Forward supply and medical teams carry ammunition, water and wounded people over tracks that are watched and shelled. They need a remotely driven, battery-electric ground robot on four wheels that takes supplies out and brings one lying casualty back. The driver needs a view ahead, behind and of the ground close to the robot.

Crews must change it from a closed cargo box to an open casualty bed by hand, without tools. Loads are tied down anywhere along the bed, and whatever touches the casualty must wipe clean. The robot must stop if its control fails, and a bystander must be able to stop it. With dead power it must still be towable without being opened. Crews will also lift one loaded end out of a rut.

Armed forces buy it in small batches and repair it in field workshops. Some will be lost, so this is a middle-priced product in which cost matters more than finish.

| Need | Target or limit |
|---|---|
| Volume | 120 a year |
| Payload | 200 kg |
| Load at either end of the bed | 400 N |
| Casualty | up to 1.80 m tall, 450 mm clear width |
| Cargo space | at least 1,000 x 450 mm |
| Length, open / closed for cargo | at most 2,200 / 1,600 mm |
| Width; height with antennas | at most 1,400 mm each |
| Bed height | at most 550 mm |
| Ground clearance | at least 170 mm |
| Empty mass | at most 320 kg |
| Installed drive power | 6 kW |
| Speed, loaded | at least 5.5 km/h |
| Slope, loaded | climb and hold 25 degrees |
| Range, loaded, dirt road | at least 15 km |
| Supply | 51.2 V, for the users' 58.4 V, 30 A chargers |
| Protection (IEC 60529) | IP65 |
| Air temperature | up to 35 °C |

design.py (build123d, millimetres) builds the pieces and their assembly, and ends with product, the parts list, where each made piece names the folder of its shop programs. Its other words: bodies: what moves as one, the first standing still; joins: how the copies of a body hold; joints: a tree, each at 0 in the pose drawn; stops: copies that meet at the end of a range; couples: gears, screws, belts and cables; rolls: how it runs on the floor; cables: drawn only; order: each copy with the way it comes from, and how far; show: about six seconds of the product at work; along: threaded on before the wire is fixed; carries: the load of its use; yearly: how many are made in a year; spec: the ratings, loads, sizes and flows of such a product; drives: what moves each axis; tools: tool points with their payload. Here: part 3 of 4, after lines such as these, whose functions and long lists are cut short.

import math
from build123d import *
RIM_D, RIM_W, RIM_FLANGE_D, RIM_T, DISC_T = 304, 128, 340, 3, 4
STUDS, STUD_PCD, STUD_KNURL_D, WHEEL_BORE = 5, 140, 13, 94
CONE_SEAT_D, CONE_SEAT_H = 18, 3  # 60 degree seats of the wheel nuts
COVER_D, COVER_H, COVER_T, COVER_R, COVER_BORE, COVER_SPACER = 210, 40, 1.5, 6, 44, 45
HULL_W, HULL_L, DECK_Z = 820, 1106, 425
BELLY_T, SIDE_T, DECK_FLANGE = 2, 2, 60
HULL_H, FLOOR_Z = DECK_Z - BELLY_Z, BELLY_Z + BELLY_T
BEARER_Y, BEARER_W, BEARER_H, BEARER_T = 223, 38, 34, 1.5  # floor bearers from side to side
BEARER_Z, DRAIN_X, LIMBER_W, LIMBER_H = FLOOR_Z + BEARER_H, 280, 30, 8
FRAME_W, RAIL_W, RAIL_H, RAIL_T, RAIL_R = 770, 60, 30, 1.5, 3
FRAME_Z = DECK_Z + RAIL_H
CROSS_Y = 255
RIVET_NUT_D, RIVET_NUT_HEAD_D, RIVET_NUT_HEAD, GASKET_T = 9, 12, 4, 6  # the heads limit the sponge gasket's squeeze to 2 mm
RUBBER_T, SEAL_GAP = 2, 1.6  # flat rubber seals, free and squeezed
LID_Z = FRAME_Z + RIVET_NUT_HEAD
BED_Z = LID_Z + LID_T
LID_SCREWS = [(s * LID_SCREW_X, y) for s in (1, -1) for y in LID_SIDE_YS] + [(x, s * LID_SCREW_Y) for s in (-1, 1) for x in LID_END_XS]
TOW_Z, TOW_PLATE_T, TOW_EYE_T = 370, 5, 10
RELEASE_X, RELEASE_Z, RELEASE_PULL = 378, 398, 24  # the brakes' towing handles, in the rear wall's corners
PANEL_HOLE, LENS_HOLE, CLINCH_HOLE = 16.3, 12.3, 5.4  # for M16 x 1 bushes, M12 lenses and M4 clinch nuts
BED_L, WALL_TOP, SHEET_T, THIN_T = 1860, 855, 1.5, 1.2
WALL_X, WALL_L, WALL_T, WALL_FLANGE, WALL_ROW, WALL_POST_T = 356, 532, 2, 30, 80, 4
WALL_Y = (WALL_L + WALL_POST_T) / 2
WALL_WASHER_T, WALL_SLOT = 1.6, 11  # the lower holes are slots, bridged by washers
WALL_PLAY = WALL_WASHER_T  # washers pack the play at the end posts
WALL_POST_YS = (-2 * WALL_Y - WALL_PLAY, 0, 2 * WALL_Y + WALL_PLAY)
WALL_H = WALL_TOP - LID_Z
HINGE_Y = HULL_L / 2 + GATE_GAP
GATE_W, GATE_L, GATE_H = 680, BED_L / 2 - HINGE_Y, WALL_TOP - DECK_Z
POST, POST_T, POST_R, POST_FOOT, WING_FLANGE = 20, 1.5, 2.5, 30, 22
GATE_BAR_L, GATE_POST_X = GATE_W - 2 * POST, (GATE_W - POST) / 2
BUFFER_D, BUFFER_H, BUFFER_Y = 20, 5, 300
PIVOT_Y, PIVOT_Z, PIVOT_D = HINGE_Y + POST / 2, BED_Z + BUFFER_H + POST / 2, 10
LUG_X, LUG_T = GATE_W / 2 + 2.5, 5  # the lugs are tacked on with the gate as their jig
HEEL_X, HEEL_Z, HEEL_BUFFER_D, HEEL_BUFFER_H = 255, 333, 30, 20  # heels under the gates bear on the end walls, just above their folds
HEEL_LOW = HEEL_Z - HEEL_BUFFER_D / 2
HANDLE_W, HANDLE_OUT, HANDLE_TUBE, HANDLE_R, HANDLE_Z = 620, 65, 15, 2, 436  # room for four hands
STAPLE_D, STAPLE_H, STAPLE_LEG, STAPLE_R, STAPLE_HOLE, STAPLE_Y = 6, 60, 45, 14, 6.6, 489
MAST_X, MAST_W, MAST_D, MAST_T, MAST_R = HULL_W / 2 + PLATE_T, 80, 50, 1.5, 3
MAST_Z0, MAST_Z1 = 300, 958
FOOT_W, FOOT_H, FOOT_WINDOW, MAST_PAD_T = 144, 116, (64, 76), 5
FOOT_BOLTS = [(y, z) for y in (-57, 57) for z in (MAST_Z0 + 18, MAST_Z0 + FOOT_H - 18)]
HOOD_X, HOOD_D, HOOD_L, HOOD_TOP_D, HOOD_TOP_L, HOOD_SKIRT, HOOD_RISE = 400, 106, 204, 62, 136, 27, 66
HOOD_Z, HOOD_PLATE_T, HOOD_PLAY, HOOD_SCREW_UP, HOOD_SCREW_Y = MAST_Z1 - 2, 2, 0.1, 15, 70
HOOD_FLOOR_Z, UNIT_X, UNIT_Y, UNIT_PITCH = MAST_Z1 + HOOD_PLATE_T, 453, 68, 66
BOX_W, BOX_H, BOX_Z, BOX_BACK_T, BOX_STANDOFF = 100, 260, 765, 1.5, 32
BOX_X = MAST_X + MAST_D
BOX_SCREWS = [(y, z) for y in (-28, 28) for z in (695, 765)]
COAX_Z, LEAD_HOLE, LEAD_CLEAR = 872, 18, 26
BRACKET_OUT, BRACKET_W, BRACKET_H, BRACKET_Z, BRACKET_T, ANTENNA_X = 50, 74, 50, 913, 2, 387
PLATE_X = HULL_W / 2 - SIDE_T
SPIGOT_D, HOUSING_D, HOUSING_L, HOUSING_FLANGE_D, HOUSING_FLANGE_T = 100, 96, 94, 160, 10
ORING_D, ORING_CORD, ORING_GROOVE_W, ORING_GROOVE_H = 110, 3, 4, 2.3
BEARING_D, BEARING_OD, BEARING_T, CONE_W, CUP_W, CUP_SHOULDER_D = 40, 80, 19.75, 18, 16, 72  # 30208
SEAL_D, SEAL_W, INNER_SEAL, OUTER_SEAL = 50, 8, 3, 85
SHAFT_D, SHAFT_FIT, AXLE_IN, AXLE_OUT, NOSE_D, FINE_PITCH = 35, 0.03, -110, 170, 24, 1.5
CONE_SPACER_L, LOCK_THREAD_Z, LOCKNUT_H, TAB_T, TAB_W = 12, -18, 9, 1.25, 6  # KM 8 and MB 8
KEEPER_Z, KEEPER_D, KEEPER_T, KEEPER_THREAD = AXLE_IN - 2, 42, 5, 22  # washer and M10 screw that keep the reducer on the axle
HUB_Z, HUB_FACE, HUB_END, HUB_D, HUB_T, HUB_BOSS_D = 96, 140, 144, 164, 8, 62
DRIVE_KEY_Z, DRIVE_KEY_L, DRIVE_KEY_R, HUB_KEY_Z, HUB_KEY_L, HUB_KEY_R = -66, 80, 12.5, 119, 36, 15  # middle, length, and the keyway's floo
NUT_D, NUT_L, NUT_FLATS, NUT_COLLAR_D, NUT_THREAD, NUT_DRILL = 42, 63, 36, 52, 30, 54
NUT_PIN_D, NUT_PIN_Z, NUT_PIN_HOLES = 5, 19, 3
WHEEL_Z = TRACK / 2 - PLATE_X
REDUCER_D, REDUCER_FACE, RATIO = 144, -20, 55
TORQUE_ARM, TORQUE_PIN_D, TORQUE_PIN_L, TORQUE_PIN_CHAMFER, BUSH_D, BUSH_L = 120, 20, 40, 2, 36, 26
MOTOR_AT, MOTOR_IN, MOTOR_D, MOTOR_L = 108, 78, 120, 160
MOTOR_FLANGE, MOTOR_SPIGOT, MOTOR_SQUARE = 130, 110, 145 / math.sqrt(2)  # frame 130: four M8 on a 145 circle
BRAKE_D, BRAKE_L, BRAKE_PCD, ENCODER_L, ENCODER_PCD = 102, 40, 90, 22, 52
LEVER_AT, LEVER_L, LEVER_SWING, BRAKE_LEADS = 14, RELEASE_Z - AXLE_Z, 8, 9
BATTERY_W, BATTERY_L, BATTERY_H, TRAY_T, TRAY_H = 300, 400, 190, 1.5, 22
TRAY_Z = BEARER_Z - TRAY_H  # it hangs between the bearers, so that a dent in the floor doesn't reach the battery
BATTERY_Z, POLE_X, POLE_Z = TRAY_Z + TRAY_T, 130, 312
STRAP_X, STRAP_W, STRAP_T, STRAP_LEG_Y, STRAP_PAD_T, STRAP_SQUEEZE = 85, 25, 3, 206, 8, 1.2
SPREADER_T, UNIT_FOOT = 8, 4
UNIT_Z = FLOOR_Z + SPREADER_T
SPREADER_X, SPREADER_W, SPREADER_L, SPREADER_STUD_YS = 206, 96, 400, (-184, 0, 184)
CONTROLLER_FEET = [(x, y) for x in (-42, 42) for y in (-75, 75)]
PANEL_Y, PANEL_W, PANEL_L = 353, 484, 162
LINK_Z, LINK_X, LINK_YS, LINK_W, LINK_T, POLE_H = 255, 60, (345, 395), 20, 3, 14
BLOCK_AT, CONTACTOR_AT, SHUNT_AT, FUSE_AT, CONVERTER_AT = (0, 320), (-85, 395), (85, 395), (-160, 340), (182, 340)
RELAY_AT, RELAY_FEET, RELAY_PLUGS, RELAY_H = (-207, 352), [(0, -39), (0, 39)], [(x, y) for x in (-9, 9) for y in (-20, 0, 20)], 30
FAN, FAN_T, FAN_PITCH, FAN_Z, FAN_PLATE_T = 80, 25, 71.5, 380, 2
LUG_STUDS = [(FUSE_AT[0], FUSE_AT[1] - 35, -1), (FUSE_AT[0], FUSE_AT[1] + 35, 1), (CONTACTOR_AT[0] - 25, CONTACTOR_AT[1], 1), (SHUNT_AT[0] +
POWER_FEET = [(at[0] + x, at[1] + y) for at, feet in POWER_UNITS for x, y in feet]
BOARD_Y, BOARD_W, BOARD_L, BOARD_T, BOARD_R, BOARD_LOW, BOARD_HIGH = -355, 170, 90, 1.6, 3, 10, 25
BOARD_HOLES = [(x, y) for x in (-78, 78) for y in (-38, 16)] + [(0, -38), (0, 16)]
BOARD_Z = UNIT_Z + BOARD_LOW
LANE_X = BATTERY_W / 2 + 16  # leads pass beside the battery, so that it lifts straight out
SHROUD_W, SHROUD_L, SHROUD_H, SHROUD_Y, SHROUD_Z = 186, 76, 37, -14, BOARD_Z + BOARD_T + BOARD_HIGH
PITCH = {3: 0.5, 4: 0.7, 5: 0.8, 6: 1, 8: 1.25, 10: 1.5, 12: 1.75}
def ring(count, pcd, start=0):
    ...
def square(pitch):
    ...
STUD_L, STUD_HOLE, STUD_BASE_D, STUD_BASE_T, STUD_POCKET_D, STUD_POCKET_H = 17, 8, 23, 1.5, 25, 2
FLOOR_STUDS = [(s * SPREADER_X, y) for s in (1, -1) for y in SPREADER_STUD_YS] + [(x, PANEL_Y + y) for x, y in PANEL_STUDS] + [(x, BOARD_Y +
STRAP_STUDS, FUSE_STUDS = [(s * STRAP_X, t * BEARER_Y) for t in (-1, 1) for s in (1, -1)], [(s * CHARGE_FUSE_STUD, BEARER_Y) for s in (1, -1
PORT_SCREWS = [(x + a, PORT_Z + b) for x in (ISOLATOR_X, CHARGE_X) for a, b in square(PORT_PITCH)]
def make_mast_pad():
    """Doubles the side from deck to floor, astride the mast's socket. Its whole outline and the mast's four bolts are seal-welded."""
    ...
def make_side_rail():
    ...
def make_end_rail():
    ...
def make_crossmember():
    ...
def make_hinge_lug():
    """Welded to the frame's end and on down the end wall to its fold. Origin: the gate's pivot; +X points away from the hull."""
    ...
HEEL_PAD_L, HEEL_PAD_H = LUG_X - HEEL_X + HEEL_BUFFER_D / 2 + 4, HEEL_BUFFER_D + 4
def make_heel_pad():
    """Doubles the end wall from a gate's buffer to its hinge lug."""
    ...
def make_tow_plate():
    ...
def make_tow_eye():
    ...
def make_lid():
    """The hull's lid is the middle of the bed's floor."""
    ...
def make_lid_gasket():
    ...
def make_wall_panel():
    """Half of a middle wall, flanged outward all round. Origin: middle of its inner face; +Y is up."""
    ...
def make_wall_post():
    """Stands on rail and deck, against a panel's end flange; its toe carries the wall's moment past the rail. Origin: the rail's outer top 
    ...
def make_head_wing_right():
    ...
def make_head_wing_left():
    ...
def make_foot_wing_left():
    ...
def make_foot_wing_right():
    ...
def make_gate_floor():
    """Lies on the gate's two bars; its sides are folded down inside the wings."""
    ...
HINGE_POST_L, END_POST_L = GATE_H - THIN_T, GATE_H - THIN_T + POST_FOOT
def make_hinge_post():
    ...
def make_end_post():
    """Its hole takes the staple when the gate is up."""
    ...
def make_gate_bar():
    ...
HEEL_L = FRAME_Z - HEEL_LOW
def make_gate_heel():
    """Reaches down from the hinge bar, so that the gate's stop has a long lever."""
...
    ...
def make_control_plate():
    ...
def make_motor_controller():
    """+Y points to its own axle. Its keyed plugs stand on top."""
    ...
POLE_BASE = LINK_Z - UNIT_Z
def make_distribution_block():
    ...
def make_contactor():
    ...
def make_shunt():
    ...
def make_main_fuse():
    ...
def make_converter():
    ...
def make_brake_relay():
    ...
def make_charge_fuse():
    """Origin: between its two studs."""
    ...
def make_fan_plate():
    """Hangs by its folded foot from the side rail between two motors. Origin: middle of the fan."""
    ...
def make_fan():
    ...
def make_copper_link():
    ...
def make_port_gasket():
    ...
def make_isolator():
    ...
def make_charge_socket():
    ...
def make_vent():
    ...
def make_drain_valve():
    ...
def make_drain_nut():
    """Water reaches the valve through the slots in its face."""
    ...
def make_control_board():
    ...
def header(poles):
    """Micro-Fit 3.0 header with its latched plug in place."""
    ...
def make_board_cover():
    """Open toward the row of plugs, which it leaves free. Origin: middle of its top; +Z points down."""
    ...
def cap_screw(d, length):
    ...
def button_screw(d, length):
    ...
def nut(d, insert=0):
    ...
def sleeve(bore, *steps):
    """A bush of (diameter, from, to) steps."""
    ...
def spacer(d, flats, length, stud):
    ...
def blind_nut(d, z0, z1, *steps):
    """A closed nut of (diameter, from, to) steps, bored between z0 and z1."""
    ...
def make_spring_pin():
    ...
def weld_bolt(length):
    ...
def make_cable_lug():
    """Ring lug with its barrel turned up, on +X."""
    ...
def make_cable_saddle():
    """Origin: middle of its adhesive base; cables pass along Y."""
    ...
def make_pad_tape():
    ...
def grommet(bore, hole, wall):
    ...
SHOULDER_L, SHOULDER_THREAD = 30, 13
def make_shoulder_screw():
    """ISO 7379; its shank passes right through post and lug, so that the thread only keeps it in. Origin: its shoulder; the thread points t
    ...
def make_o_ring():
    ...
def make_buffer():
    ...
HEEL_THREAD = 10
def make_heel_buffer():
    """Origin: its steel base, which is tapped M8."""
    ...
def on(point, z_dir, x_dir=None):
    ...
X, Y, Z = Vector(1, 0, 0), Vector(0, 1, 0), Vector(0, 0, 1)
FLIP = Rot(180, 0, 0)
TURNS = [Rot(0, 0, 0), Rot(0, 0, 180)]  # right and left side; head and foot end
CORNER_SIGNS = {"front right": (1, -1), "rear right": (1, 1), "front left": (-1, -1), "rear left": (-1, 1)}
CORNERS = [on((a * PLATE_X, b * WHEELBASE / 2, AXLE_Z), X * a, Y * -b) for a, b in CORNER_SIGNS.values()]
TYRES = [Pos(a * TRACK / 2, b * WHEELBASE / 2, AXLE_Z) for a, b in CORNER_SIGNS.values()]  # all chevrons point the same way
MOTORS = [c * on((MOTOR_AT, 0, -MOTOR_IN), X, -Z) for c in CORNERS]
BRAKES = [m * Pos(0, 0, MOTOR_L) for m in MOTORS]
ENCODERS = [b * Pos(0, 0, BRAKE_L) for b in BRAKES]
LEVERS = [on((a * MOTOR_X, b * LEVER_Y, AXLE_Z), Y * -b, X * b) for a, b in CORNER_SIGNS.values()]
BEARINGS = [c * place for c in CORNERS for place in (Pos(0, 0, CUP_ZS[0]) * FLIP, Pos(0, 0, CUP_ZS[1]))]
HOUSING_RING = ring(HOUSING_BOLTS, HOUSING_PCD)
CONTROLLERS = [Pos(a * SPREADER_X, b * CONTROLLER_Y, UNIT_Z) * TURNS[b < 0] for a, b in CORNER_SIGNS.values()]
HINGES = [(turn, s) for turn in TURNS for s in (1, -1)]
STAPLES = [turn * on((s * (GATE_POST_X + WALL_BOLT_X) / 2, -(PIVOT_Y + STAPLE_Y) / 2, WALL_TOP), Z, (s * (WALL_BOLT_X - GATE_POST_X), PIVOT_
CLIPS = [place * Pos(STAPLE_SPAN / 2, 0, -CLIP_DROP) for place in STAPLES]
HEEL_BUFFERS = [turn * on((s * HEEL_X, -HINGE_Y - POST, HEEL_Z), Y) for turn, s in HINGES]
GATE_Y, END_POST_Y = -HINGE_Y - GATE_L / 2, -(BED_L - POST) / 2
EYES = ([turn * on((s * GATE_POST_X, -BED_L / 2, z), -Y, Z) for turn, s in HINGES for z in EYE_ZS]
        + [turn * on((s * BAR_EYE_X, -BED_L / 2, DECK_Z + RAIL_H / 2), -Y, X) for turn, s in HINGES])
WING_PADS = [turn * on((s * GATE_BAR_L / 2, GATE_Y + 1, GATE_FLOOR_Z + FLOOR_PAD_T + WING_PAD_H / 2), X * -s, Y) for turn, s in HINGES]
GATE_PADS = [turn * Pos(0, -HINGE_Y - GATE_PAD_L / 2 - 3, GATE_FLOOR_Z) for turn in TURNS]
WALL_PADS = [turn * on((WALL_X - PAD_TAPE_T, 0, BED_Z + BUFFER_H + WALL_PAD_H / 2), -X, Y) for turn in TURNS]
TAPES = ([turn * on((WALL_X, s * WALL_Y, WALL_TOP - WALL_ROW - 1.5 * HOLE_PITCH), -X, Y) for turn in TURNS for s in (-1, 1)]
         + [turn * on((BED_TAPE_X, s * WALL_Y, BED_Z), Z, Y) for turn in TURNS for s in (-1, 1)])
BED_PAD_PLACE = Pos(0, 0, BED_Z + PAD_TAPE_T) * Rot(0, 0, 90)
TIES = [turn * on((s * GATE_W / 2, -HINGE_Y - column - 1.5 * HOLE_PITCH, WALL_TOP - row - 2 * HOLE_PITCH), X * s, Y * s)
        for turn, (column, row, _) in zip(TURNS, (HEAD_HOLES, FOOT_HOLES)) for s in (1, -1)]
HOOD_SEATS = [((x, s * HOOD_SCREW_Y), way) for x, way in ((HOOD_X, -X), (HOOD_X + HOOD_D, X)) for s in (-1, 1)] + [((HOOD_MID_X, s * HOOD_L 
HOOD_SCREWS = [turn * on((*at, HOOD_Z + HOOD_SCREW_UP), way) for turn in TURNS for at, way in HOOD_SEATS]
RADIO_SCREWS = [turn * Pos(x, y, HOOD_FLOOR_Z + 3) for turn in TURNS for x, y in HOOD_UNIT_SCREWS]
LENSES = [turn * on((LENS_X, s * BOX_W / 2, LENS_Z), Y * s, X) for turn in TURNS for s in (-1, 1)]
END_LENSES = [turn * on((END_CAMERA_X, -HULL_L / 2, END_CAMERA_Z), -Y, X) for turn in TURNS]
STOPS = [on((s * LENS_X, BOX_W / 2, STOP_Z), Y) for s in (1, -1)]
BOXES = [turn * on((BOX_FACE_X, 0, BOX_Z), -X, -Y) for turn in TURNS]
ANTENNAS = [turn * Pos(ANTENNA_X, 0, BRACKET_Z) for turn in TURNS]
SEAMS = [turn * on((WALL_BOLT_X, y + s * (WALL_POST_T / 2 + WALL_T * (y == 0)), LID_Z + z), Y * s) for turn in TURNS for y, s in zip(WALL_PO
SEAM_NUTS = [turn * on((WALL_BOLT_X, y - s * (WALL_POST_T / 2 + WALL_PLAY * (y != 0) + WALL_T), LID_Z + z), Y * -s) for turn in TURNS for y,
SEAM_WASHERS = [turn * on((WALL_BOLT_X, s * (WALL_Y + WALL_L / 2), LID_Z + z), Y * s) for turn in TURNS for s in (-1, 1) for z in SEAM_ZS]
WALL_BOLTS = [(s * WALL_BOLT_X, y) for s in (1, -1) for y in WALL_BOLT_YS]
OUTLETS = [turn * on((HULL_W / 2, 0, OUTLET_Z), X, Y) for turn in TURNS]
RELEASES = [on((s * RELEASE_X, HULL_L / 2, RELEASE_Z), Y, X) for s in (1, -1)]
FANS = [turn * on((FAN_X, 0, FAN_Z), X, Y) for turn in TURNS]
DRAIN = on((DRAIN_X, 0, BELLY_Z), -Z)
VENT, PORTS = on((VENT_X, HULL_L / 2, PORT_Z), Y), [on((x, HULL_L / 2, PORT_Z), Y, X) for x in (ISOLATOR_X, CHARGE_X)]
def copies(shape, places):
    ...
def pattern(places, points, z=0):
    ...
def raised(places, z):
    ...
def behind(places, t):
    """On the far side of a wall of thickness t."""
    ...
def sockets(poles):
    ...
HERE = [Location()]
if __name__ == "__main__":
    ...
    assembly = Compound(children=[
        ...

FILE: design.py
        *copies(make_mast_pad(), [t * on((PLATE_X - MAST_PAD_T, 0, MAST_Z0), X, Y) for t in TURNS]),  # Mast pad
        *copies(make_side_rail(), [t * Pos((FRAME_W - RAIL_W) / 2, 0, DECK_Z + RAIL_H / 2) for t in TURNS]),  # Side rail
        *copies(make_end_rail(), [t * Pos(0, (RAIL_W - HULL_L) / 2, DECK_Z + RAIL_H / 2) * Rot(0, 0, -90) for t in TURNS]),  # End rail
        *copies(make_crossmember(), [t * Pos(0, -CROSS_Y, DECK_Z + RAIL_H / 2) * Rot(0, 0, 90) for t in TURNS]),  # Crossmember
        *copies(make_hinge_lug(), [t * on((s * (LUG_X + LUG_T / 2) + LUG_T / 2, -PIVOT_Y, PIVOT_Z), -X, -Y) for t, s in HINGES]),  # Hinge lug
        *copies(make_heel_pad(), [t * on((s * (LUG_X - HEEL_PAD_L / 2), -HULL_L / 2, HEEL_LOW + HEEL_PAD_H / 2), -Y, X) for t, s in HINGES]),  # Heel pad
        *copies(make_fan_plate(), FANS),  # Fan plate
        *copies(make_wall_post(), [t * on((FRAME_W / 2, y + WALL_POST_T / 2, FRAME_Z), -Y, X) for t in TURNS for y in WALL_POST_YS]),  # Wall post
        *copies(make_tow_plate(), [t * on((0, -HULL_L / 2, TOW_Z), -Y, X) for t in TURNS]),  # Tow plate
        *copies(make_tow_eye(), [t * on((TOW_EYE_T / 2, -HULL_L / 2 - TOW_PLATE_T, TOW_Z), -X, -Y) for t in TURNS]),  # Tow eye
        Pos(0, 0, TRAY_Z) * make_battery_tray(),  # Battery tray-1
        *copies(sleeve(0, (STUD_BASE_D, 0, STUD_BASE_T), (6, 0, STUD_L)), pattern(HERE, FLOOR_STUDS, FLOOR_Z) + pattern(HERE, STRAP_STUDS + FUSE_STUDS, BEARER_Z)),  # Floor stud
        *copies(blind_nut(6, -15, RIVET_NUT_HEAD, (RIVET_NUT_D, -18, 0), (RIVET_NUT_HEAD_D, 0, RIVET_NUT_HEAD)), pattern(HERE, LID_SCREWS + WALL_BOLTS, FRAME_Z)),  # Rivet nut
        *copies(blind_nut(4, -0.9, 8, (CLINCH_HOLE, -0.9, 0), (6.4, 0, 2), (5.2, 2, 10.5)), [on((x, HULL_L / 2 - BELLY_T, z), -Y) for x, z in PORT_SCREWS]),  # Port nut
        Pos(0, 0, FRAME_Z) * make_lid_gasket(),  # Lid gasket-1
        Pos(0, 0, LID_Z) * make_lid(),  # Lid-1
        *copies(button_screw(6, 20), pattern(HERE, LID_SCREWS, BED_Z)),  # Lid screw
        *copies(make_buffer(), [t * Pos(s * GATE_POST_X, -BUFFER_Y, BED_Z) * FLIP for t, s in HINGES]),  # Buffer

        *copies(make_bearing_housing(), CORNERS),  # Bearing housing
        *copies(make_o_ring(), raised(CORNERS, ORING_GROOVE_H / 2)),  # Housing O-ring
        *copies(make_bearing_cup(), BEARINGS),  # Bearing cup
        *copies(make_bearing_cone(), BEARINGS),  # Bearing cone
        *copies(make_cone_spacer(), raised(CORNERS, SPACER_Z)),  # Cone spacer
        *copies(make_shaft_seal(), [c * place for c in CORNERS for place in (Pos(0, 0, INNER_SEAL) * FLIP, Pos(0, 0, OUTER_SEAL))]),  # Shaft seal
        *copies(make_axle(), CORNERS),  # Axle
        *copies(make_tab_washer(), raised(CORNERS, SPACER_Z - TAB_T)),  # Tab washer
        *copies(make_locknut(), raised(CORNERS, SPACER_Z - TAB_T - LOCKNUT_H)),  # Locknut
        *copies(key(DRIVE_KEY_L), pattern(CORNERS, [(DRIVE_KEY_R, 0)], DRIVE_KEY_Z)),  # Drive key
        *copies(key(HUB_KEY_L), pattern(CORNERS, [(HUB_KEY_R, 0)], HUB_KEY_Z)),  # Hub key
        *copies(sleeve(8.4, (16, 0, 1.6)), pattern(CORNERS, HOUSING_RING, HOUSING_FLANGE_T)),  # Housing washer
        *copies(nut(8, 2.4), pattern(CORNERS, HOUSING_RING, HOUSING_FLANGE_T + 1.6)),  # Housing nut
        *copies(make_mud_shield(), raised(CORNERS, HUB_Z)),  # Mud shield
        *copies(make_hub(), CORNERS),  # Hub
        *copies(make_wheel_stud(), pattern(CORNERS, ring(STUDS, STUD_PCD), HUB_FACE - HUB_T)),  # Wheel stud
        *copies(make_hub_nut(), raised(CORNERS, HUB_END)),  # Hub nut
        *copies(make_spring_pin(), [c * on((0, 0, HUB_END + NUT_PIN_Z), X) for c in CORNERS]),  # Hub pin
        *copies(make_rim(), raised(CORNERS, WHEEL_Z)),  # Rim
        *copies(make_inner_tube(), [c * Pos(0, 0, WHEEL_Z) * Rot(0, -90, 0) for c in CORNERS]),  # Inner tube
        *copies(make_tyre(), TYRES),  # Tyre
        *copies(make_wheel_nut(), pattern(CORNERS, ring(STUDS, STUD_PCD), HUB_FACE + DISC_T)),  # Wheel nut
        *copies(spacer(5, 8, COVER_SPACER, 8), pattern(CORNERS, SPACER_RING, HUB_FACE)),  # Cover spacer
        *copies(make_wheel_cover(), [c * Pos(0, 0, HUB_FACE + COVER_SPACER + COVER_T) * FLIP for c in CORNERS]),  # Wheel cover
        *copies(button_screw(5, 10), pattern(CORNERS, SPACER_RING, HUB_FACE + COVER_SPACER + COVER_T)),  # Cover screw

        *copies(make_reducer_case(), CORNERS),  # Reducer case
        *copies(make_reducer_output(), CORNERS),  # Reducer output
        *copies(make_reducer_input(), MOTORS),  # Reducer input
        *copies(make_torque_bush(), pattern(CORNERS, [(-TORQUE_ARM, 0)], BUSH_Z)),  # Torque bush
        *copies(sleeve(10.5, (KEEPER_D, 0, KEEPER_T)), behind(CORNERS, -KEEPER_Z)),  # End washer
        *copies(cap_screw(10, 25), behind(CORNERS, KEEPER_T - KEEPER_Z)),  # End screw
        *copies(make_motor_stator(), MOTORS),  # Motor stator
        *copies(make_motor_rotor(), MOTORS),  # Motor rotor
        *copies(cap_screw(8, 20), pattern(MOTORS, square(MOTOR_SQUARE), 8)),  # Motor screw
        *copies(make_brake_body(), BRAKES),  # Brake body

        *copies(make_brake_disc(), BRAKES),  # Brake disc
        *copies(make_brake_lever(), LEVERS),  # Brake lever
        *copies(cap_screw(5, 50), pattern(BRAKES, ring(3, BRAKE_PCD, 60), BRAKE_L)),  # Brake screw
        *copies(make_encoder_body(), ENCODERS),  # Encoder body
        *copies(make_encoder_disc(), ENCODERS),  # Encoder disc
        *copies(cap_screw(3, 8), pattern(ENCODERS, ring(2, ENCODER_PCD, 90), 3)),  # Encoder screw
        *copies(make_release_body(), raised(RELEASES, SEAL_GAP)),  # Release body
        *copies(make_release_handle(), raised(RELEASES, SEAL_GAP)),  # Release handle

        Pos(0, 0, BATTERY_Z) * make_battery(),  # Battery-1
        *copies(make_strap_pad(), [Pos(s * STRAP_X, t * (BATTERY_L - STRAP_PAD_L) / 2, STRAP_TOP - STRAP_PAD_T) for s in (1, -1) for t in (-1, 1)]),  # Strap pad
        *copies(make_battery_strap(), [Pos(s * STRAP_X, 0, STRAP_Z) for s in (1, -1)]),  # Battery strap
        *copies(make_heat_spreader(), [Pos(s * SPREADER_X, 0, FLOOR_Z) for s in (1, -1)]),  # Heat spreader
        Pos(0, PANEL_Y, FLOOR_Z) * make_power_panel(),  # Power panel-1
        Pos(0, BOARD_Y, FLOOR_Z) * make_control_plate(),  # Control plate-1
        *copies(nut(6, 1.8), pattern(HERE, FLOOR_STUDS, UNIT_Z) + pattern(HERE, STRAP_STUDS + FUSE_STUDS, STRAP_Z + STRAP_T)),  # Floor nut
        *copies(make_motor_controller(), CONTROLLERS),  # Motor controller
        Pos(*BLOCK_AT, UNIT_Z) * make_distribution_block(),  # Distribution block-1
        Pos(*CONTACTOR_AT, UNIT_Z) * make_contactor(),  # Contactor-1
        Pos(*SHUNT_AT, UNIT_Z) * make_shunt(),  # Shunt-1
        Pos(*FUSE_AT, UNIT_Z) * make_main_fuse(),  # Main fuse-1
        Pos(*CONVERTER_AT, UNIT_Z) * make_converter(),  # Converter-1
        Pos(*RELAY_AT, UNIT_Z) * make_brake_relay(),  # Brake relay-1
        Pos(0, BEARER_Y, STRAP_Z) * make_charge_fuse(),  # Charge fuse-1
        *copies(make_fan(), behind(FANS, 0)),  # Fan
        *copies(cap_screw(4, 30), behind(pattern(FANS, square(FAN_PITCH)), FAN_T)),  # Fan screw
        *copies(cap_screw(4, 10), pattern(CONTROLLERS, CONTROLLER_FEET, UNIT_FOOT) + pattern(HERE, POWER_FEET, UNIT_Z + UNIT_FOOT)),  # Unit screw
        *copies(make_copper_link(), [Pos(s * LINK_X, sum(LINK_YS) / 2, LINK_Z) for s in (-1, 1)]),  # Copper link
        *copies(make_cable_lug(), [Pos(x, y, LINK_Z) * Rot(0, 0, 90 * s) for x, y, s in LUG_STUDS]),  # Cable lug
        *copies(nut(8, 2.4), pattern(HERE, [(s * LINK_X, y) for s in (-1, 1) for y in LINK_YS] + [stud[:2] for stud in LUG_STUDS], LINK_Z + LINK_T)),  # Link nut
        *copies(make_cable_saddle(), [t * Pos(s * (LANE_X + 8), -CROSS_Y, DECK_Z) for t in TURNS for s in (-1, 1)]),  # Cable saddle
        *copies(make_port_gasket(), PORTS),  # Port gasket
        PORTS[0] * Pos(0, 0, SEAL_GAP) * make_isolator(),  # Isolator-1
        PORTS[1] * Pos(0, 0, SEAL_GAP) * make_charge_socket(),  # Charge socket-1
        *copies(cap_screw(4, 12), [on((x, HULL_L / 2 + SEAL_GAP + 4, z), Y) for x, z in PORT_SCREWS]),  # Port screw
        *copies(sleeve(16, (22, 0, RUBBER_T)), [VENT, *OUTLETS, *RELEASES, DRAIN]),  # Vent seal
        VENT * Pos(0, 0, SEAL_GAP) * make_vent(),  # Vent-1
        DRAIN * Pos(0, 0, SEAL_GAP) * make_drain_valve(),  # Drain valve-1
        DRAIN * Pos(0, 0, -BELLY_T) * FLIP * make_drain_nut(),  # Drain nut-1
        *copies(spacer(3, 5.5, BOARD_LOW, 6), pattern([Pos(0, BOARD_Y)], BOARD_HOLES, UNIT_Z)),  # Board spacer
        Pos(0, BOARD_Y, BOARD_Z) * make_control_board(),  # Control board-1
        *copies(header(2), sockets(2)),  # Supply socket
        *copies(header(4), sockets(4)),  # Coil socket
        *copies(header(6), sockets(6)),  # Board socket
        *copies(header(8), sockets(8)),  # Video socket
        *copies(header(10), sockets(10)),  # Radio socket
        *copies(header(12), sockets(12)),  # Fan socket
        *copies(spacer(3, 5.5, BOARD_HIGH, 6), pattern([Pos(0, BOARD_Y)], BOARD_HOLES, BOARD_Z + BOARD_T)),  # Board post
        Pos(0, BOARD_Y + SHROUD_Y, SHROUD_Z + SHEET_T) * FLIP * make_board_cover(),  # Board cover-1
        *copies(button_screw(3, 6), pattern([Pos(0, BOARD_Y)], BOARD_HOLES, SHROUD_Z + SHEET_T)),  # Small screw
        *copies(make_mast_socket(), raised(OUTLETS, SEAL_GAP)),  # Mast socket
        *copies(make_mast_plug(), raised(OUTLETS, SEAL_GAP)),  # Mast plug

        *copies(make_wall_panel(), [t * on((WALL_X, s * WALL_Y, LID_Z + WALL_H / 2), X, Y) for t in TURNS for s in (-1, 1)]),  # Wall panel
        *copies(sleeve(6.4, (12, 0, WALL_WASHER_T)), pattern(HERE, WALL_BOLTS, LID_Z + WALL_T)),  # Wall washer
        *copies(button_screw(6, 20), pattern(HERE, WALL_BOLTS, LID_Z + WALL_T + WALL_WASHER_T) + SEAMS),  # Wall screw
        *copies(nut(6, 1.8), SEAM_NUTS),  # Seam nut
        *copies(sleeve(6.4, (12, 0, WALL_PLAY)), SEAM_WASHERS),  # Seam washer
        *copies(make_pad_tape(), TAPES),  # Pad tape

        Pos(GATE_W / 2, -HINGE_Y, DECK_Z) * make_head_wing_right(),  # Head wing right-1
        Pos(-GATE_W / 2, -HINGE_Y, DECK_Z) * make_head_wing_left(),  # Head wing left-1
        TURNS[1] * Pos(GATE_W / 2, -HINGE_Y, DECK_Z) * make_foot_wing_left(),  # Foot wing left-1
        TURNS[1] * Pos(-GATE_W / 2, -HINGE_Y, DECK_Z) * make_foot_wing_right(),  # Foot wing right-1
        *copies(make_hinge_post(), [t * Pos(s * GATE_POST_X, -PIVOT_Y, DECK_Z + HINGE_POST_L / 2) * Rot(90, 0, 0) for t, s in HINGES]),  # Hinge post
        *copies(make_end_post(), [t * Pos(s * GATE_POST_X, END_POST_Y, DECK_Z - POST_FOOT + END_POST_L / 2) * Rot(90, 0, 0) for t, s in HINGES]),  # End post
        *copies(make_gate_bar(), [t * Pos(0, y, DECK_Z + RAIL_H / 2) * Rot(0, 0, 90) for t in TURNS for y in (-PIVOT_Y, END_POST_Y)]),  # Gate bar
        *copies(make_gate_floor(), [t * Pos(0, GATE_Y, FRAME_Z) for t in TURNS]),  # Gate floor
        *copies(make_gate_heel(), [t * Pos(s * HEEL_X, -HINGE_Y - POST - RAIL_H / 2, HEEL_LOW + HEEL_L / 2) * Rot(90, 0, 0) for t, s in HINGES]),  # Gate heel
        *copies(make_heel_buffer(), HEEL_BUFFERS),  # Heel buffer
        *copies(cap_screw(8, 10), behind(HEEL_BUFFERS, RAIL_T)),  # Heel screw
        *copies(make_handle_grip(), [t * Pos(0, HANDLE_TUBE / 2 - BED_L / 2 - HANDLE_OUT, HANDLE_Z) * Rot(0, 0, -90) for t in TURNS]),  # Handle grip
        *copies(make_handle_leg(), [t * on((s * (HANDLE_W - HANDLE_TUBE) / 2, -(BED_L + HANDLE_OUT) / 2, HANDLE_Z), Z * s, X * s) for t, s in HINGES]),  # Handle leg
        *copies(make_handle_stay(), [t * Pos(0, -(BED_L + HANDLE_OUT - HANDLE_TUBE) / 2, HANDLE_Z) for t in TURNS]),  # Handle stay
        *copies(make_lacing_eye(), EYES),  # Lacing eye
        *copies(make_shoulder_screw(), [t * on((s * (LUG_X + LUG_T), -PIVOT_Y, PIVOT_Z), X * -s) for t, s in HINGES]),  # Pivot screw
        *copies(sleeve(10.5, (20, 0, 2)), [t * on((s * x, -PIVOT_Y, PIVOT_Z), X * -s) for t, s in HINGES for x in (LUG_X - 0.25, GATE_BAR_L / 2 - 0.25)]),  # Pivot washer
        *copies(nut(8), [t * on((s * (LUG_X + LUG_T), -PIVOT_Y, PIVOT_Z), X * s) for t, s in HINGES]),  # Pivot nut
        *copies(make_staple(), STAPLES),  # Staple
        *copies(make_staple_bar(), [place * Pos(0, 0, STAPLE_D / 2) * Rot(0, 90, 0) for place in STAPLES]),  # Staple bar
        *copies(make_staple_clip(), CLIPS),  # Staple clip

        *copies(make_wing_pad_foam(), WING_PADS),  # Wing pad foam
        *copies(make_wing_pad_cover(), WING_PADS),  # Wing pad cover
        *copies(make_pad_piping(), WING_PADS),  # Pad piping
        *copies(make_gate_pad_foam(), GATE_PADS),  # Gate pad foam
        *copies(make_gate_pad_cover(), GATE_PADS),  # Gate pad cover
        *copies(make_wall_pad_foam(), WALL_PADS),  # Wall pad foam
        *copies(make_wall_pad_cover(), WALL_PADS),  # Wall pad cover
        BED_PAD_PLACE * make_bed_pad_foam(),  # Bed pad foam-1
        BED_PAD_PLACE * make_bed_pad_cover(),  # Bed pad cover-1
        *copies(make_pad_tie(), TIES),  # Pad tie

        *copies(make_mast_foot(), [t * on((HULL_W / 2, 0, MAST_Z0), X, Y) for t in TURNS]),  # Mast foot
        *copies(make_mast_post(), [t * Pos(MAST_X + MAST_D / 2, 0, MAST_Z0 + MAST_L / 2) * Rot(90, 0, 0) for t in TURNS]),  # Mast post
        *copies(grommet(13, LEAD_HOLE, MAST_T), [t * on((MAST_X + MAST_D / 2 + side * MAST_D / 2, 0, MAST_Z0 + MAST_L / 2 + y), X * -side) for t in TURNS for side, y in MAST_HOLES]),  # Mast grommet
        *copies(weld_bolt(25), [t * on((PLATE_X - MAST_PAD_T, y, z), X) for t in TURNS for y, z in FOOT_BOLTS]),  # Mast bolt
        *copies(nut(8, 2.4), [t * on((MAST_X, y, z), X) for t in TURNS for y, z in FOOT_BOLTS]),  # Mast nut
        *copies(make_hood_plate(), [t * Pos(HOOD_MID_X, 0, MAST_Z1) for t in TURNS]),  # Hood plate
        *copies(sleeve(4, (CLINCH_HOLE, -0.9, 0), (7.9, 0, 2)), behind(HOOD_SCREWS, THIN_T + HOOD_PLAY + HOOD_PLATE_T) + pattern(FANS, square(FAN_PITCH), FAN_PLATE_T)),  # Clinch nut
        *copies(sleeve(3, (4.2, -0.9, 0), (6.3, 0, 1.5)), behind(RADIO_SCREWS, 3 + HOOD_PLATE_T)),  # Radio nut
        *copies(button_screw(3, 8), RADIO_SCREWS),  # Radio screw
        *copies(make_hood(), [t * Pos(HOOD_X, 0, HOOD_Z) for t in TURNS]),  # Hood
        *copies(make_antenna_bracket(), [t * Pos(MAST_X - BRACKET_OUT / 2, 0, BRACKET_Z) * FLIP for t in TURNS]),  # Antenna bracket
        *copies(make_box_back(), [t * on((BOX_X, 0, BOX_Z), X, Y) for t in TURNS]),  # Box back
        *copies(sleeve(4, (7.1, 0, BOX_STANDOFF)), [t * on((BOX_X, y, z), X) for t in TURNS for y, z in BOX_SCREWS]),  # Box standoff
        BOXES[0] * make_camera_box(),  # Camera box-1
        BOXES[1] * make_camera_box_left(),  # Camera box left-1
        *copies(button_screw(4, 8), HOOD_SCREWS + [t * on((BOX_FACE_X, y, z), X) for t in TURNS for y, z in BOX_SCREWS]),  # Mast screw
        *copies(make_camera(), raised(LENSES, -THIN_T) + raised(END_LENSES, -BELLY_T - SEAL_GAP)),  # Camera
        *copies(make_lens_ring(), LENSES + END_LENSES),  # Lens ring
        *copies(sleeve(12, (18, 0, RUBBER_T)), behind(END_LENSES, BELLY_T)),  # Lens seal
        *copies(make_stop_button(), STOPS),  # Stop button
        *copies(make_junction_block(), [t * Pos(UNIT_X, -UNIT_Y, HOOD_FLOOR_Z) for t in TURNS]),  # Junction block
        Pos(UNIT_X, UNIT_Y, HOOD_FLOOR_Z) * make_radio(),  # Video transmitter-1
        TURNS[1] * Pos(UNIT_X, UNIT_Y, HOOD_FLOOR_Z) * make_radio(),  # Control radio-1
        ANTENNAS[0] * make_stem_antenna(),  # Stem antenna-1
        ANTENNAS[1] * make_blade_antenna(),  # Blade antenna-1
        *copies(nut(16), behind(STOPS, THIN_T) + behind(ANTENNAS, BRACKET_T) + behind([VENT, *RELEASES], BELLY_T) + behind(OUTLETS, SIDE_T)),  # Panel nut
    ])


# ================================================================ product
OLIVE, KHAKI, BROWN, ZINC, BLACK = "#5b5e3d paint", "#57522c paint", "#6a3c33 plastic", "zinc steel", "black plastic"
S235, S355, DC01, ALU = "mild steel S235", "structural steel S355", "steel DC01", "aluminium 5052-H32"


def made(name, material, finish, **more):
    return {name: {"folder": name.lower().replace(" ", "_"), "material": material, "finish": finish, **more}}


def bought(name, what, finish=None, material=None, grams=None, **more):
    given = {"finish": finish, "material": material, "grams": grams}
    return {name: {"bought": what, **{k: v for k, v in given.items() if v}, **more}}


def thread(male, d, start, end, pitch=None):
    return {"male": male, "d": d, "pitch": pitch or PITCH[d], "from": list(start), "to": list(end)}


def tapped(d, points, z0, z1, pitch=None):
    return [thread(False, d, (*p, z0), (*p, z1), pitch) for p in points]


def screwed(d, points, z0, z1, pitch=None):
    return [thread(True, d, (*p, z0), (*p, z1), pitch) for p in points]


def spacer_threads(d, length, stud):
    return screwed(d, MIDDLE, 0, -stud) + tapped(d, MIDDLE, length, length - min(2.5 * d, length - 2))


def some(name, *numbers):
    return [f"{name}-{n}" for n in numbers]


def nth(name, k, each=1):
    """The copies of a piece that belong to corner, side or end number k (from 0)."""
    return some(name, *range(k * each + 1, (k + 1) * each + 1))


def one(name, k):
    return f"{name}-{k + 1}"


MIDDLE = [(0, 0)]
BEARING = "tapered roller bearing 30208, 40 x 80 x 19.75"
REDUCER = "shaft-mounted helical-bevel gearbox 55:1, 300 Nm, hollow output 35 H7, with bushed torque arm"
MOTOR = "brushless motor 48 V 1.5 kW 3000 rpm 4.8 Nm, with Hall sensors and thermistor"
BRAKE = "spring-applied brake size 08, 5 Nm, 48 V 25 W, with hand release and release switch"
RELEASE = "twist-lock pull handle M16 x 1 with Bowden cable, 24 mm stroke, sealed"
ENCODER = "incremental encoder kit 1024 ppr, 5 V, bore 12"
WHEEL = "tractor wheel 6.00-12, tyre and tube on a steel rim, 5 x 140 with cone seats and five holes between"
SOCKET_PIECES = {2: "Supply socket", 4: "Coil socket", 6: "Board socket", 8: "Video socket", 10: "Radio socket", 12: "Fan socket"}

PIECES = {
    **made("Hull belly", S355, KHAKI), **made("Hull side", S355, KHAKI),
    **made("Drive plate", S355, KHAKI), **made("Mast pad", S355, KHAKI), **made("Floor bearer", S355, KHAKI), **made("Heel pad", S355, KHAKI), **made("Fan plate", S235, KHAKI),
    **made("Side rail", S355, OLIVE), **made("End rail", S355, OLIVE), **made("Crossmember", S355, OLIVE), **made("Hinge lug", S355, OLIVE), **made("Wall post", S355, OLIVE),
    **made("Tow plate", S235, KHAKI), **made("Tow eye", S235, KHAKI), **made("Battery tray", S235, KHAKI),
    **made("Lid gasket", "foam", "black rubber"),  # soft closed-cell EPDM sponge
    **made("Lid", "aluminium 6061-T6", OLIVE), **made("Port gasket", "rubber EPDM", "black rubber"),
    **made("Bearing housing", "aluminium 6061-T6", KHAKI),
    **made("Axle", "alloy steel 42CrMo4", "blackened steel", threads=screwed(BEARING_D, MIDDLE, LOCK_THREAD_Z, LOCK_RELIEF[0], FINE_PITCH) + screwed(NOSE_D, MIDDLE, AXLE_OUT, NOSE_RELIEF[0] + RELIEF_W, FINE_PITCH)
           + tapped(10, MIDDLE, AXLE_IN, AXLE_IN + KEEPER_THREAD)),
    **made("Cone spacer", "steel C45", "steel"), **made("Mud shield", S235, KHAKI),
    **made("Hub", S355, KHAKI, threads=tapped(5, SPACER_RING, HUB_FACE, HUB_FACE - HUB_T)),
    **made("Hub nut", "steel C45", OLIVE, threads=tapped(NOSE_D, MIDDLE, 0, NUT_THREAD, FINE_PITCH)),
    **made("Wheel cover", ALU, OLIVE),
    **made("Strap pad", "rubber EPDM", "black rubber"), **made("Battery strap", S355, ZINC),
    **made("Heat spreader", "aluminium 6061-T6", "aluminium", threads=tapped(4, SPREADER_TAPS, SPREADER_T, 0)),
    **made("Power panel", "aluminium 6061-T6", "aluminium", threads=tapped(4, PANEL_TAPS, SPREADER_T, 0)),
    **made("Control plate", "aluminium 6061-T6", "aluminium", threads=tapped(3, BOARD_HOLES, SPREADER_T, 0)),
    **made("Copper link", "copper", "copper"), **made("Control board", "FR4", "green plastic"), **made("Board cover", ALU, "aluminium"),
    **made("Wall panel", ALU, OLIVE),
    **made("Head wing right", DC01, OLIVE), **made("Head wing left", DC01, OLIVE), **made("Foot wing right", DC01, OLIVE), **made("Foot wing left", DC01, OLIVE),
    **made("Hinge post", S355, OLIVE), **made("End post", S355, OLIVE), **made("Gate bar", S355, OLIVE), **made("Gate floor", S355, OLIVE), **made("Gate heel", S355, OLIVE),
    **made("Handle grip", S235, OLIVE), **made("Handle leg", S235, OLIVE), **made("Handle stay", S235, OLIVE), **made("Lacing eye", S235, OLIVE),
    **made("Staple", S235, KHAKI), **made("Staple bar", S235, KHAKI),
    **{k: v for pad in ("Wing", "Gate", "Wall", "Bed") for k, v in {**made(f"{pad} pad foam", "foam", "dark grey plastic"), **made(f"{pad} pad cover", "fabric", BROWN)}.items()},
    **made("Mast foot", S235, KHAKI), **made("Mast post", S235, KHAKI), **made("Antenna bracket", S235, KHAKI), **made("Box back", S235, KHAKI),
    **made("Hood plate", S235, KHAKI), **made("Hood", DC01, KHAKI), **made("Camera box", DC01, KHAKI), **made("Camera box left", DC01, KHAKI),
    **made("Torque pin", S355, KHAKI),

    **bought("Rim", WHEEL, OLIVE, "steel", 4200), **bought("Tyre", WHEEL, "black rubber", "rubber NR", 7300), **bought("Inner tube", WHEEL, "black rubber", "rubber", 800),
    **bought("Reducer case", REDUCER, "#8a9096 paint", "aluminium", 6000,
             threads=[thread(False, 8, (MOTOR_AT, a, b - MOTOR_IN), (MOTOR_AT - 14, a, b - MOTOR_IN)) for a, b in square(MOTOR_SQUARE)]),
    **bought("Reducer output", REDUCER, "steel", "steel", 2300), **bought("Reducer input", REDUCER, "steel", "steel", 300), **bought("Torque bush", REDUCER, "black rubber", "rubber NR", 25),
    **bought("End washer", "shaft end washer 10.5 x 42 x 5", ZINC, "steel", 51), **bought("End screw", "ISO4762 M10x25"),
    **bought("Motor stator", MOTOR, "black paint", "aluminium", 3500, threads=tapped(5, ring(3, BRAKE_PCD, 60), MOTOR_L, MOTOR_L - 13)), **bought("Motor rotor", MOTOR, "steel", "steel", 1700),
    **bought("Brake body", BRAKE, ZINC, "steel", 1000, threads=tapped(3, ring(2, ENCODER_PCD, 90), BRAKE_L, BRAKE_L - 8)), **bought("Brake disc", BRAKE, "steel", "steel", 120),
    **bought("Brake lever", BRAKE, ZINC, "steel", 75),
    **bought("Release body", RELEASE, "stainless steel", "stainless steel", 55, threads=screwed(16, MIDDLE, -RELEASE_THREAD, 0, 1)), **bought("Release handle", RELEASE, "#b02a20 plastic", "stainless steel", 25),
    **bought("Encoder body", ENCODER, BLACK, "PC", 45), **bought("Encoder disc", ENCODER, "aluminium", "aluminium", 10),
    **bought("Bearing cup", BEARING, "steel", "bearing steel", 150), **bought("Bearing cone", BEARING, "steel", "bearing steel", 270),
    **bought("Shaft seal", "double-lip shaft seal 50 x 80 x 8, NBR", "black rubber", "rubber NBR", 35),
    **bought("Housing O-ring", "ORING 110x3", material="rubber NBR"),
    **bought("Locknut", "bearing nut KM 8, M40 x 1.5", "steel", "steel", 85, threads=tapped(BEARING_D, MIDDLE, 0, LOCKNUT_H, FINE_PITCH)), **bought("Tab washer", "tab washer MB 8", "steel", "steel", 8),
    **bought("Drive key", "parallel key DIN 6885 A 10 x 8 x 80", "steel", "steel", 49), **bought("Hub key", "parallel key DIN 6885 A 10 x 8 x 36", "steel", "steel", 21),
    **bought("Wheel stud", "knurled wheel stud M12 x 1.5 x 30, grade 10.9", ZINC, "steel", 40, threads=screwed(12, MIDDLE, STUD_END, HUB_T, FINE_PITCH)),
    **bought("Wheel nut", "wheel nut M12 x 1.5 with 60 degree cone, class 10", ZINC, "steel", 21, threads=tapped(12, MIDDLE, -CONE_SEAT_H, WHEEL_NUT_H, FINE_PITCH)),
    **bought("Hub pin", "spring pin ISO 8752 5 x 40", ZINC, "spring steel", 4),
    **bought("Housing bolt", "weld bolt DIN 34817 M8 x 30, unplated", "steel", S235, 17, threads=screwed(8, MIDDLE, 30, 4)), **bought("Housing washer", "ISO7089 M8"), **bought("Housing nut", "ISO7040 M8"),
    **bought("Motor screw", "ISO4762 M8x20"), **bought("Brake screw", "ISO4762 M5x50"), **bought("Encoder screw", "ISO4762 M3x8"),
    **bought("Cover spacer", "hexagon spacer M5 x 45, male-female", ZINC, "steel", 18, threads=spacer_threads(5, COVER_SPACER, 8)), **bought("Cover screw", "ISO7380 M5x10", "blackened steel"),
    **bought("Floor stud", "weld stud M6 x 17 on a 23 mm base, unplated", "steel", S235, 8, threads=screwed(6, MIDDLE, STUD_L, STUD_BASE_T + 1)), **bought("Floor nut", "ISO7040 M6"), **bought("Clinch nut", "CLINCH M4"),
    **bought("Port nut", "blind self-clinching nut M4, closed end", ZINC, "steel", 1.3, threads=tapped(4, MIDDLE, -0.9, 6.5)), **bought("Radio nut", "CLINCH M3"), **bought("Radio screw", "ISO7380 M3x8"),
    **bought("Rivet nut", "rivet nut M6 with a 4 mm spacer head, closed end", ZINC, "steel", 8, threads=tapped(6, MIDDLE, -4, -14)),
    **bought("Lid screw", "sealing screw M6 x 20, button head with O-ring, A2", "stainless steel", "stainless steel", 5, threads=screwed(6, MIDDLE, -20, 0)),
    **bought("Wall screw", "ISO7380 M6x20", "blackened steel"), **bought("Seam nut", "ISO7040 M6", "blackened steel"), **bought("Seam washer", "ISO7089 M6", "blackened steel"), **bought("Buffer", "FOOT 20x5"),
    **bought("Wall washer", "ISO7089 M6", "blackened steel"),
    **bought("Heel buffer", "rubber buffer 30 x 20 on a steel base with M8 socket, 55 Shore", "black rubber", "rubber NR", 28, threads=tapped(8, MIDDLE, 0, HEEL_THREAD)), **bought("Heel screw", "ISO4762 M8x10"),
    **bought("Staple clip", "R-clip DIN 11024, wire 2", "blackened steel", "spring steel", 2, flexible=True),
    **bought("Pivot screw", "shoulder screw ISO 7379 10 x 30, M8", ZINC, "steel", 34, threads=screwed(8, MIDDLE, -SHOULDER_THREAD, -2)),
    **bought("Pivot washer", "NYLON M10"), **bought("Pivot nut", "all-metal locking nut DIN 980 M8", ZINC, "steel", 5, threads=tapped(8, MIDDLE, 0, 6.8)),
    **bought("Pad tie", "webbing tape 16 mm, 600 long", "#8a6658 plastic", "fabric", 9), **bought("Pad piping", "piping cord 3 mm, PVC-covered, 1,150 long", BROWN, "fabric", 6),
    **bought("Pad tape", "hook-and-loop tape 25 mm, self-adhesive", BLACK, "PA6", 8),  # its loop half is sewn to the pad; both halves are one strip here
    **bought("Battery", "LiFePO4 battery 16S 51.2 V 80 Ah, with 200 A protection board (BMS) and thermistors", BLACK, "ABS", 35000),
    **bought("Motor controller", "brushless controller 48 V 50 A, CAN, with enable and brake-switch inputs", "aluminium", "aluminium", 650),
    **bought("Distribution block", "distribution block 58 V 200 A, four 50 A fuses, a 5 A fuse and a negative bus", BLACK, "PBT-GF30", 450,
             threads=screwed(8, [(s * LINK_X, LINK_YS[0] - BLOCK_AT[1]) for s in (-1, 1)], POLE_BASE + POLE_H, POLE_BASE)),
    **bought("Contactor", "sealed contactor 200 A 80 V, coil 12 V 4 W, with precharge module and a 5 A fused tap", BLACK, "PBT-GF30", 420, threads=screwed(8, [(-25, 0), (25, 0)], POLE_BASE + POLE_H, POLE_BASE)),
    **bought("Shunt", "current shunt 200 A with CAN monitor", "brass", "brass", 180, threads=screwed(8, [(25, 0), (-25, 0)], POLE_BASE + POLE_H, POLE_BASE)),
    **bought("Main fuse", "fuse 150 A 80 V in holder", "#b02a20 plastic", "PBT-GF30", 130, threads=screwed(8, [(0, -35), (0, 35)], POLE_BASE + POLE_H, POLE_BASE)),
    **bought("Converter", "DC-DC converter 36-72 V to 12 V 10 A", "aluminium", "aluminium", 300),
    **bought("Brake relay", "relay module 80 V DC 5 A, two contacts in series, coil 12 V 1 W, with varistors", BLACK, "PBT-GF30", 90),
    **bought("Charge fuse", "fuse 40 A 80 V with reverse-current blocker, in holder", "#b02a20 plastic", "PBT-GF30", 120),
    **bought("Fan", "fan 80 x 80 x 25, 12 V 2.5 W, 80 m3/h", BLACK, "PBT-GF30", 85), **bought("Fan screw", "ISO4762 M4x30"),
    **bought("Drain valve", "one-way drain valve M16 x 1, IP67", "stainless steel", "stainless steel", 18, threads=screwed(16, MIDDLE, -10, 0, 1)),
    **bought("Drain nut", "castellated locknut M16 x 1", "brass", "brass", 9, threads=tapped(16, MIDDLE, 0, 6, 1)),
    **bought("Isolator", "battery isolator switch 275 A 60 V, IP67", "#b02a20 plastic", "PC", 200),
    **bought("Charge socket", "charging socket 60 V 40 A with cap, IP67", BLACK, "PA6", 110),
    **bought("Vent", "membrane vent M16 x 1, IP67", BLACK, "PA6", 6, threads=screwed(16, MIDDLE, -10, 0, 1)), **bought("Vent seal", "flat sealing ring 16 x 22 x 2, NBR", "black rubber", "rubber NBR", 1),

    **bought("Unit screw", "ISO4762 M4x10"), **bought("Port screw", "ISO4762 M4x12"), **bought("Link nut", "ISO7040 M8"), **bought("Small screw", "ISO7380 M3x6"),
    **bought("Cable lug", "tube lug 25 mm2 for M8, 90 degrees, tinned", "tin", "copper", 14), **bought("Cable saddle", "self-adhesive wire saddle 27 x 25", BLACK, "PA6", 3),
    **bought("Board spacer", "hexagon spacer M3 x 10, male-female", "brass", "brass", 2, threads=spacer_threads(3, BOARD_LOW, 6)),
    **bought("Board post", "hexagon spacer M3 x 25, male-female", "brass", "brass", 5, threads=spacer_threads(3, BOARD_HIGH, 6)),
    **{k: v for poles, name in SOCKET_PIECES.items() for k, v in bought(name, f"latched connector Micro-Fit 3.0, {poles}-way, 5 A", BLACK, "PA6", poles / 3).items()},
    **bought("Mast grommet", "rubber grommet 13 x 18 x 1.5", "black rubber", "rubber EPDM", 1),
    **bought("Mast socket", "bulkhead socket M12 8-pole on an M16 x 1 bush, IP67", "nickel", "brass", 25, threads=screwed(16, MIDDLE, -OUTLET_THREAD, 0, 1) + screwed(12, MIDDLE, OUTLET_NOSE[1], OUTLET_NOSE[0], 1)),
    **bought("Mast plug", "angled plug M12 8-pole, shielded, IP67", BLACK, "PA6", 25, threads=tapped(12, MIDDLE, OUTLET_NOSE[0] + 3, OUTLET_NOSE[1], 1)),
    **bought("Mast bolt", "weld bolt DIN 34817 M8 x 25, unplated", "steel", S235, 15, threads=screwed(8, MIDDLE, 25, 4)), **bought("Mast nut", "ISO7040 M8", "blackened steel"),
    **bought("Mast screw", "ISO7380 M4x8", "blackened steel"), **bought("Box standoff", "STANDOFF M4x32"),
    **bought("Camera", "low-light camera 19 mm, 12 V 1 W, IP67, with M12 lens", BLACK, "ABS", 9, threads=screwed(12, MIDDLE, LENS_L, 0, 0.5)),
    **bought("Lens ring", "lens lock ring M12 x 0.5", BLACK, "aluminium", 1, threads=tapped(12, MIDDLE, 0, 3.5, 0.5)), **bought("Lens seal", "flat sealing ring 12 x 18 x 2, NBR", "black rubber", "rubber NBR", 1),
    **bought("Stop button", "emergency stop button 16 mm, 1 NC 3 A, IP65", "#b02a20 plastic", "PC", 23, threads=screwed(16, MIDDLE, -11, 0, 1)),
    **bought("Junction block", "plug-in junction module with 4-way video switch, 12 V 5 A, IP67", "grey plastic", "PA6", 30),
    **bought("Video transmitter", "video transmitter 5.8 GHz, 12 V 8 W, IP67", "aluminium", "aluminium", 50),
    **bought("Control radio", "control radio 900 MHz, 12 V 4 W, IP67", "aluminium", "aluminium", 50),
    **bought("Stem antenna", "mushroom antenna 5.8 GHz on a stem, bulkhead M16 x 1", BLACK, "ABS", 110, threads=screwed(16, MIDDLE, -14, 0, 1)),
    **bought("Blade antenna", "blade antenna 900 MHz, bulkhead M16 x 1", BLACK, "ABS", 140, threads=screwed(16, MIDDLE, -14, 0, 1)),
    **bought("Panel nut", "panel nut M16 x 1", "brass", "brass", 4, threads=tapped(16, MIDDLE, 0, 4, 1)),
}

# ---------------------------------------------------------------- bodies and joints
GATES, WINGS = ("head gate", "foot gate"), ("Head wing right-1", "Head wing left-1", "Foot wing left-1", "Foot wing right-1")
STAPLE_JOINTS = ("head right staple", "head left staple", "foot left staple", "foot right staple")
TURNING = {"Axle": 1, "Bearing cone": 2, "Cone spacer": 1, "Tab washer": 1, "Locknut": 1, "Drive key": 1, "Hub key": 1, "Mud shield": 1, "Hub": 1, "Wheel stud": STUDS, "Hub nut": 1, "Hub pin": 1,
           "Rim": 1, "Inner tube": 1, "Tyre": 1, "Wheel nut": STUDS, "Cover spacer": STUDS, "Wheel cover": 1, "Cover screw": STUDS, "Reducer output": 1, "End washer": 1, "End screw": 1}
SWINGING = {"Hinge post": 2, "End post": 2, "Gate bar": 2, "Gate floor": 1, "Gate heel": 2, "Heel buffer": 2, "Heel screw": 2, "Handle grip": 1, "Handle leg": 2, "Handle stay": 1, "Lacing eye": 4,
            "Wing pad foam": 2, "Wing pad cover": 2, "Pad piping": 2, "Gate pad foam": 1, "Gate pad cover": 1, "Pad tie": 2}
BAR_EYES = [nth("Lacing eye", 4 + k, 2) for k in range(2)]
SIDE_NAMES, CLIP_PULL = ("right", "left"), 50

BODIES, JOINTS = {"hull": ["Hull belly-1"]}, []
LOOSE_PADS = {"right pad": ("Wall", 0, (-0.25, 0, 1), 640), "left pad": ("Wall", 1, (0.25, 0, 1), 640), "bed pad": ("Bed", 0, (0, 0, 1), 540)}  # stick to the lid and the walls; taken out before a gate folds
for name, (kind, k, way, lift) in LOOSE_PADS.items():
    BODIES[name] = [one(f"{kind} pad foam", k), one(f"{kind} pad cover", k)]
    JOINTS += [{"name": name, "type": "slide", "on": "hull", "moves": name, "at": list((WALL_PADS[k] if kind == "Wall" else BED_PAD_PLACE).position), "axis": list(Vector(way).normalized()), "range": [0, lift], "loose": True}]
DRIVES, COUPLES, STOPS_AT, JOINS = [], [], [], []
for k, (corner, (a, b)) in enumerate(CORNER_SIGNS.items()):
    wheel, rotor = f"{corner} wheel", f"{corner} rotor"
    BODIES[wheel] = [c for name, each in TURNING.items() for c in nth(name, k, each)]
    BODIES[rotor] = [one(name, k) for name in ("Motor rotor", "Reducer input", "Brake disc", "Encoder disc")]
    JOINTS += [{"name": wheel, "type": "hinge", "on": "hull", "moves": wheel, "at": list((CORNERS[k] * Pos(0, 0, WHEEL_Z)).position), "axis": [1, 0, 0]},
               {"name": rotor, "type": "hinge", "on": "hull", "moves": rotor, "at": list(MOTORS[k].position), "axis": [0, 1, 0]}]
    COUPLES += [{"follows": rotor, "drive": wheel, "ratio": -a * b * RATIO, "between": [one("Reducer input", k), one("Reducer output", k)], "unit": True}]
    # one cable a side draws its two brake levers together, the sheath on the rear one and the wire on the front one; 95 N on the handle frees both
    lever, side = f"{corner} lever", k // 2
    BODIES[lever] = [one("Brake lever", k)]
    JOINTS += [{"name": lever, "type": "hinge", "on": "hull", "moves": lever, "at": list(LEVERS[k].position), "axis": [b, 0, 0], "range": [0, LEVER_SWING]}]
    COUPLES += [{"follows": lever, "drive": f"{SIDE_NAMES[side]} release", "ratio": LEVER_SWING / RELEASE_PULL, "cable": True}]
    # the brake's 5 Nm x 55 is 275 Nm, under the reducer's rating; four of them hold the loaded robot on 25 degrees, which takes 630 Nm in all
    # 4.8 Nm x 55 at 85% gives 224 Nm; 3000 rpm / 55 is 327 degrees a second, 6.4 km/h
    DRIVES += [{"joint": wheel, "by": [one("Motor stator", k), one("Motor rotor", k)], "rated": 220, "peak": 300, "speed": 324, "brake": True}]
for k, side in enumerate(SIDE_NAMES):
    BODIES[f"{side} release"] = [one("Release handle", k)]
    JOINTS += [{"name": f"{side} release", "type": "slide", "on": "hull", "moves": f"{side} release", "at": list(RELEASES[k].position), "axis": [0, 1, 0], "range": [0, RELEASE_PULL],
                "holds_by": [one("Release body", k), one("Release handle", k)]}]
    STOPS_AT += [{"joint": f"{side} release", "at": at, "between": [one("Release handle", k), one("Release body", k)]} for at in (0, RELEASE_PULL)]
for k, staple in enumerate(STAPLE_JOINTS):
    clip = f"{staple} clip"
    BODIES[staple], BODIES[clip] = [one("Staple", k), one("Staple bar", k)], [one("Staple clip", k)]
    JOINTS += [{"name": clip, "type": "slide", "on": "hull", "moves": clip, "at": list(CLIPS[k].position), "axis": list(Plane(CLIPS[k]).x_dir), "range": [0, CLIP_PULL], "loose": True},
               {"name": staple, "type": "slide", "on": "hull", "moves": staple, "at": list(STAPLES[k].position), "axis": [0, 0, 1], "range": [0, 220], "loose": True, "after": {clip: CLIP_PULL}}]
for k, gate in enumerate(GATES):  # swung by its handle, and locked at both ends of its range by two staples
    BODIES[gate] = [*WINGS[2 * k:2 * k + 2], *BAR_EYES[k], *(c for name, each in SWINGING.items() for c in nth(name, k, each))]
    JOINTS += [{"name": gate, "type": "hinge", "on": "hull", "moves": gate, "at": [0, (2 * k - 1) * PIVOT_Y, PIVOT_Z], "axis": [2 * k - 1, 0, 0], "range": [0, 90], "holds_by": "hand"}]
    STOPS_AT += [{"joint": gate, "at": 0, "between": [one("Heel buffer", 2 * k), one("Heel pad", 2 * k)]}, {"joint": gate, "at": 90, "between": [one("Hinge post", 2 * k), one("Buffer", 2 * k)]}]


# ---------------------------------------------------------------- joins
# Welds are MIG fillets: unbroken round the hull, its plates, pads, bolts and frame, stitched on bearers, gates and masts. The floor studs' bases are projection-welded.
# Screws that have no locking nut go in with medium threadlocker, which is no join here
def join(how, first, others):
    JOINS.extend([first, other, how] for other in others)


BEARER_STUDS = [len(FLOOR_STUDS) + 1 + k for k in range(len(STRAP_STUDS + FUSE_STUDS))]
SOCKETS = [copy for poles, name in SOCKET_PIECES.items() for copy in nth(name, 0, len(sockets(poles)))]
HOOD_NUTS = [nth("Clinch nut", k, len(HOOD_SEATS)) for k in range(2)]
FAN_NUTS = [nth("Clinch nut", len(HOOD_SCREWS) // 4 + k, 4) for k in range(2)]

join("weld", "Hull belly-1", nth("Hull side", 0, 2) + nth("End rail", 0, 2) + nth("Tow plate", 0, 2) + nth("Floor bearer", 0, 2) + nth("Floor stud", 0, len(FLOOR_STUDS)))
join("weld", "Hull belly-1", nth("Drive plate", 0, 4) + nth("Hinge lug", 0, 4) + nth("Heel pad", 0, 4))
for k, studs in enumerate((BEARER_STUDS[:2], BEARER_STUDS[2:])):
    join("weld", one("Floor bearer", k), nth("Hull side", 0, 2) + ["Battery tray-1"] + some("Floor stud", *studs))
join("press", "Hull belly-1", nth("Port nut", 0, len(PORT_SCREWS)))
join("glue", "Lid-1", nth("Buffer", 0, 4) + nth("Pad tape", 1, 4))
join("solder", "Control board-1", SOCKETS)
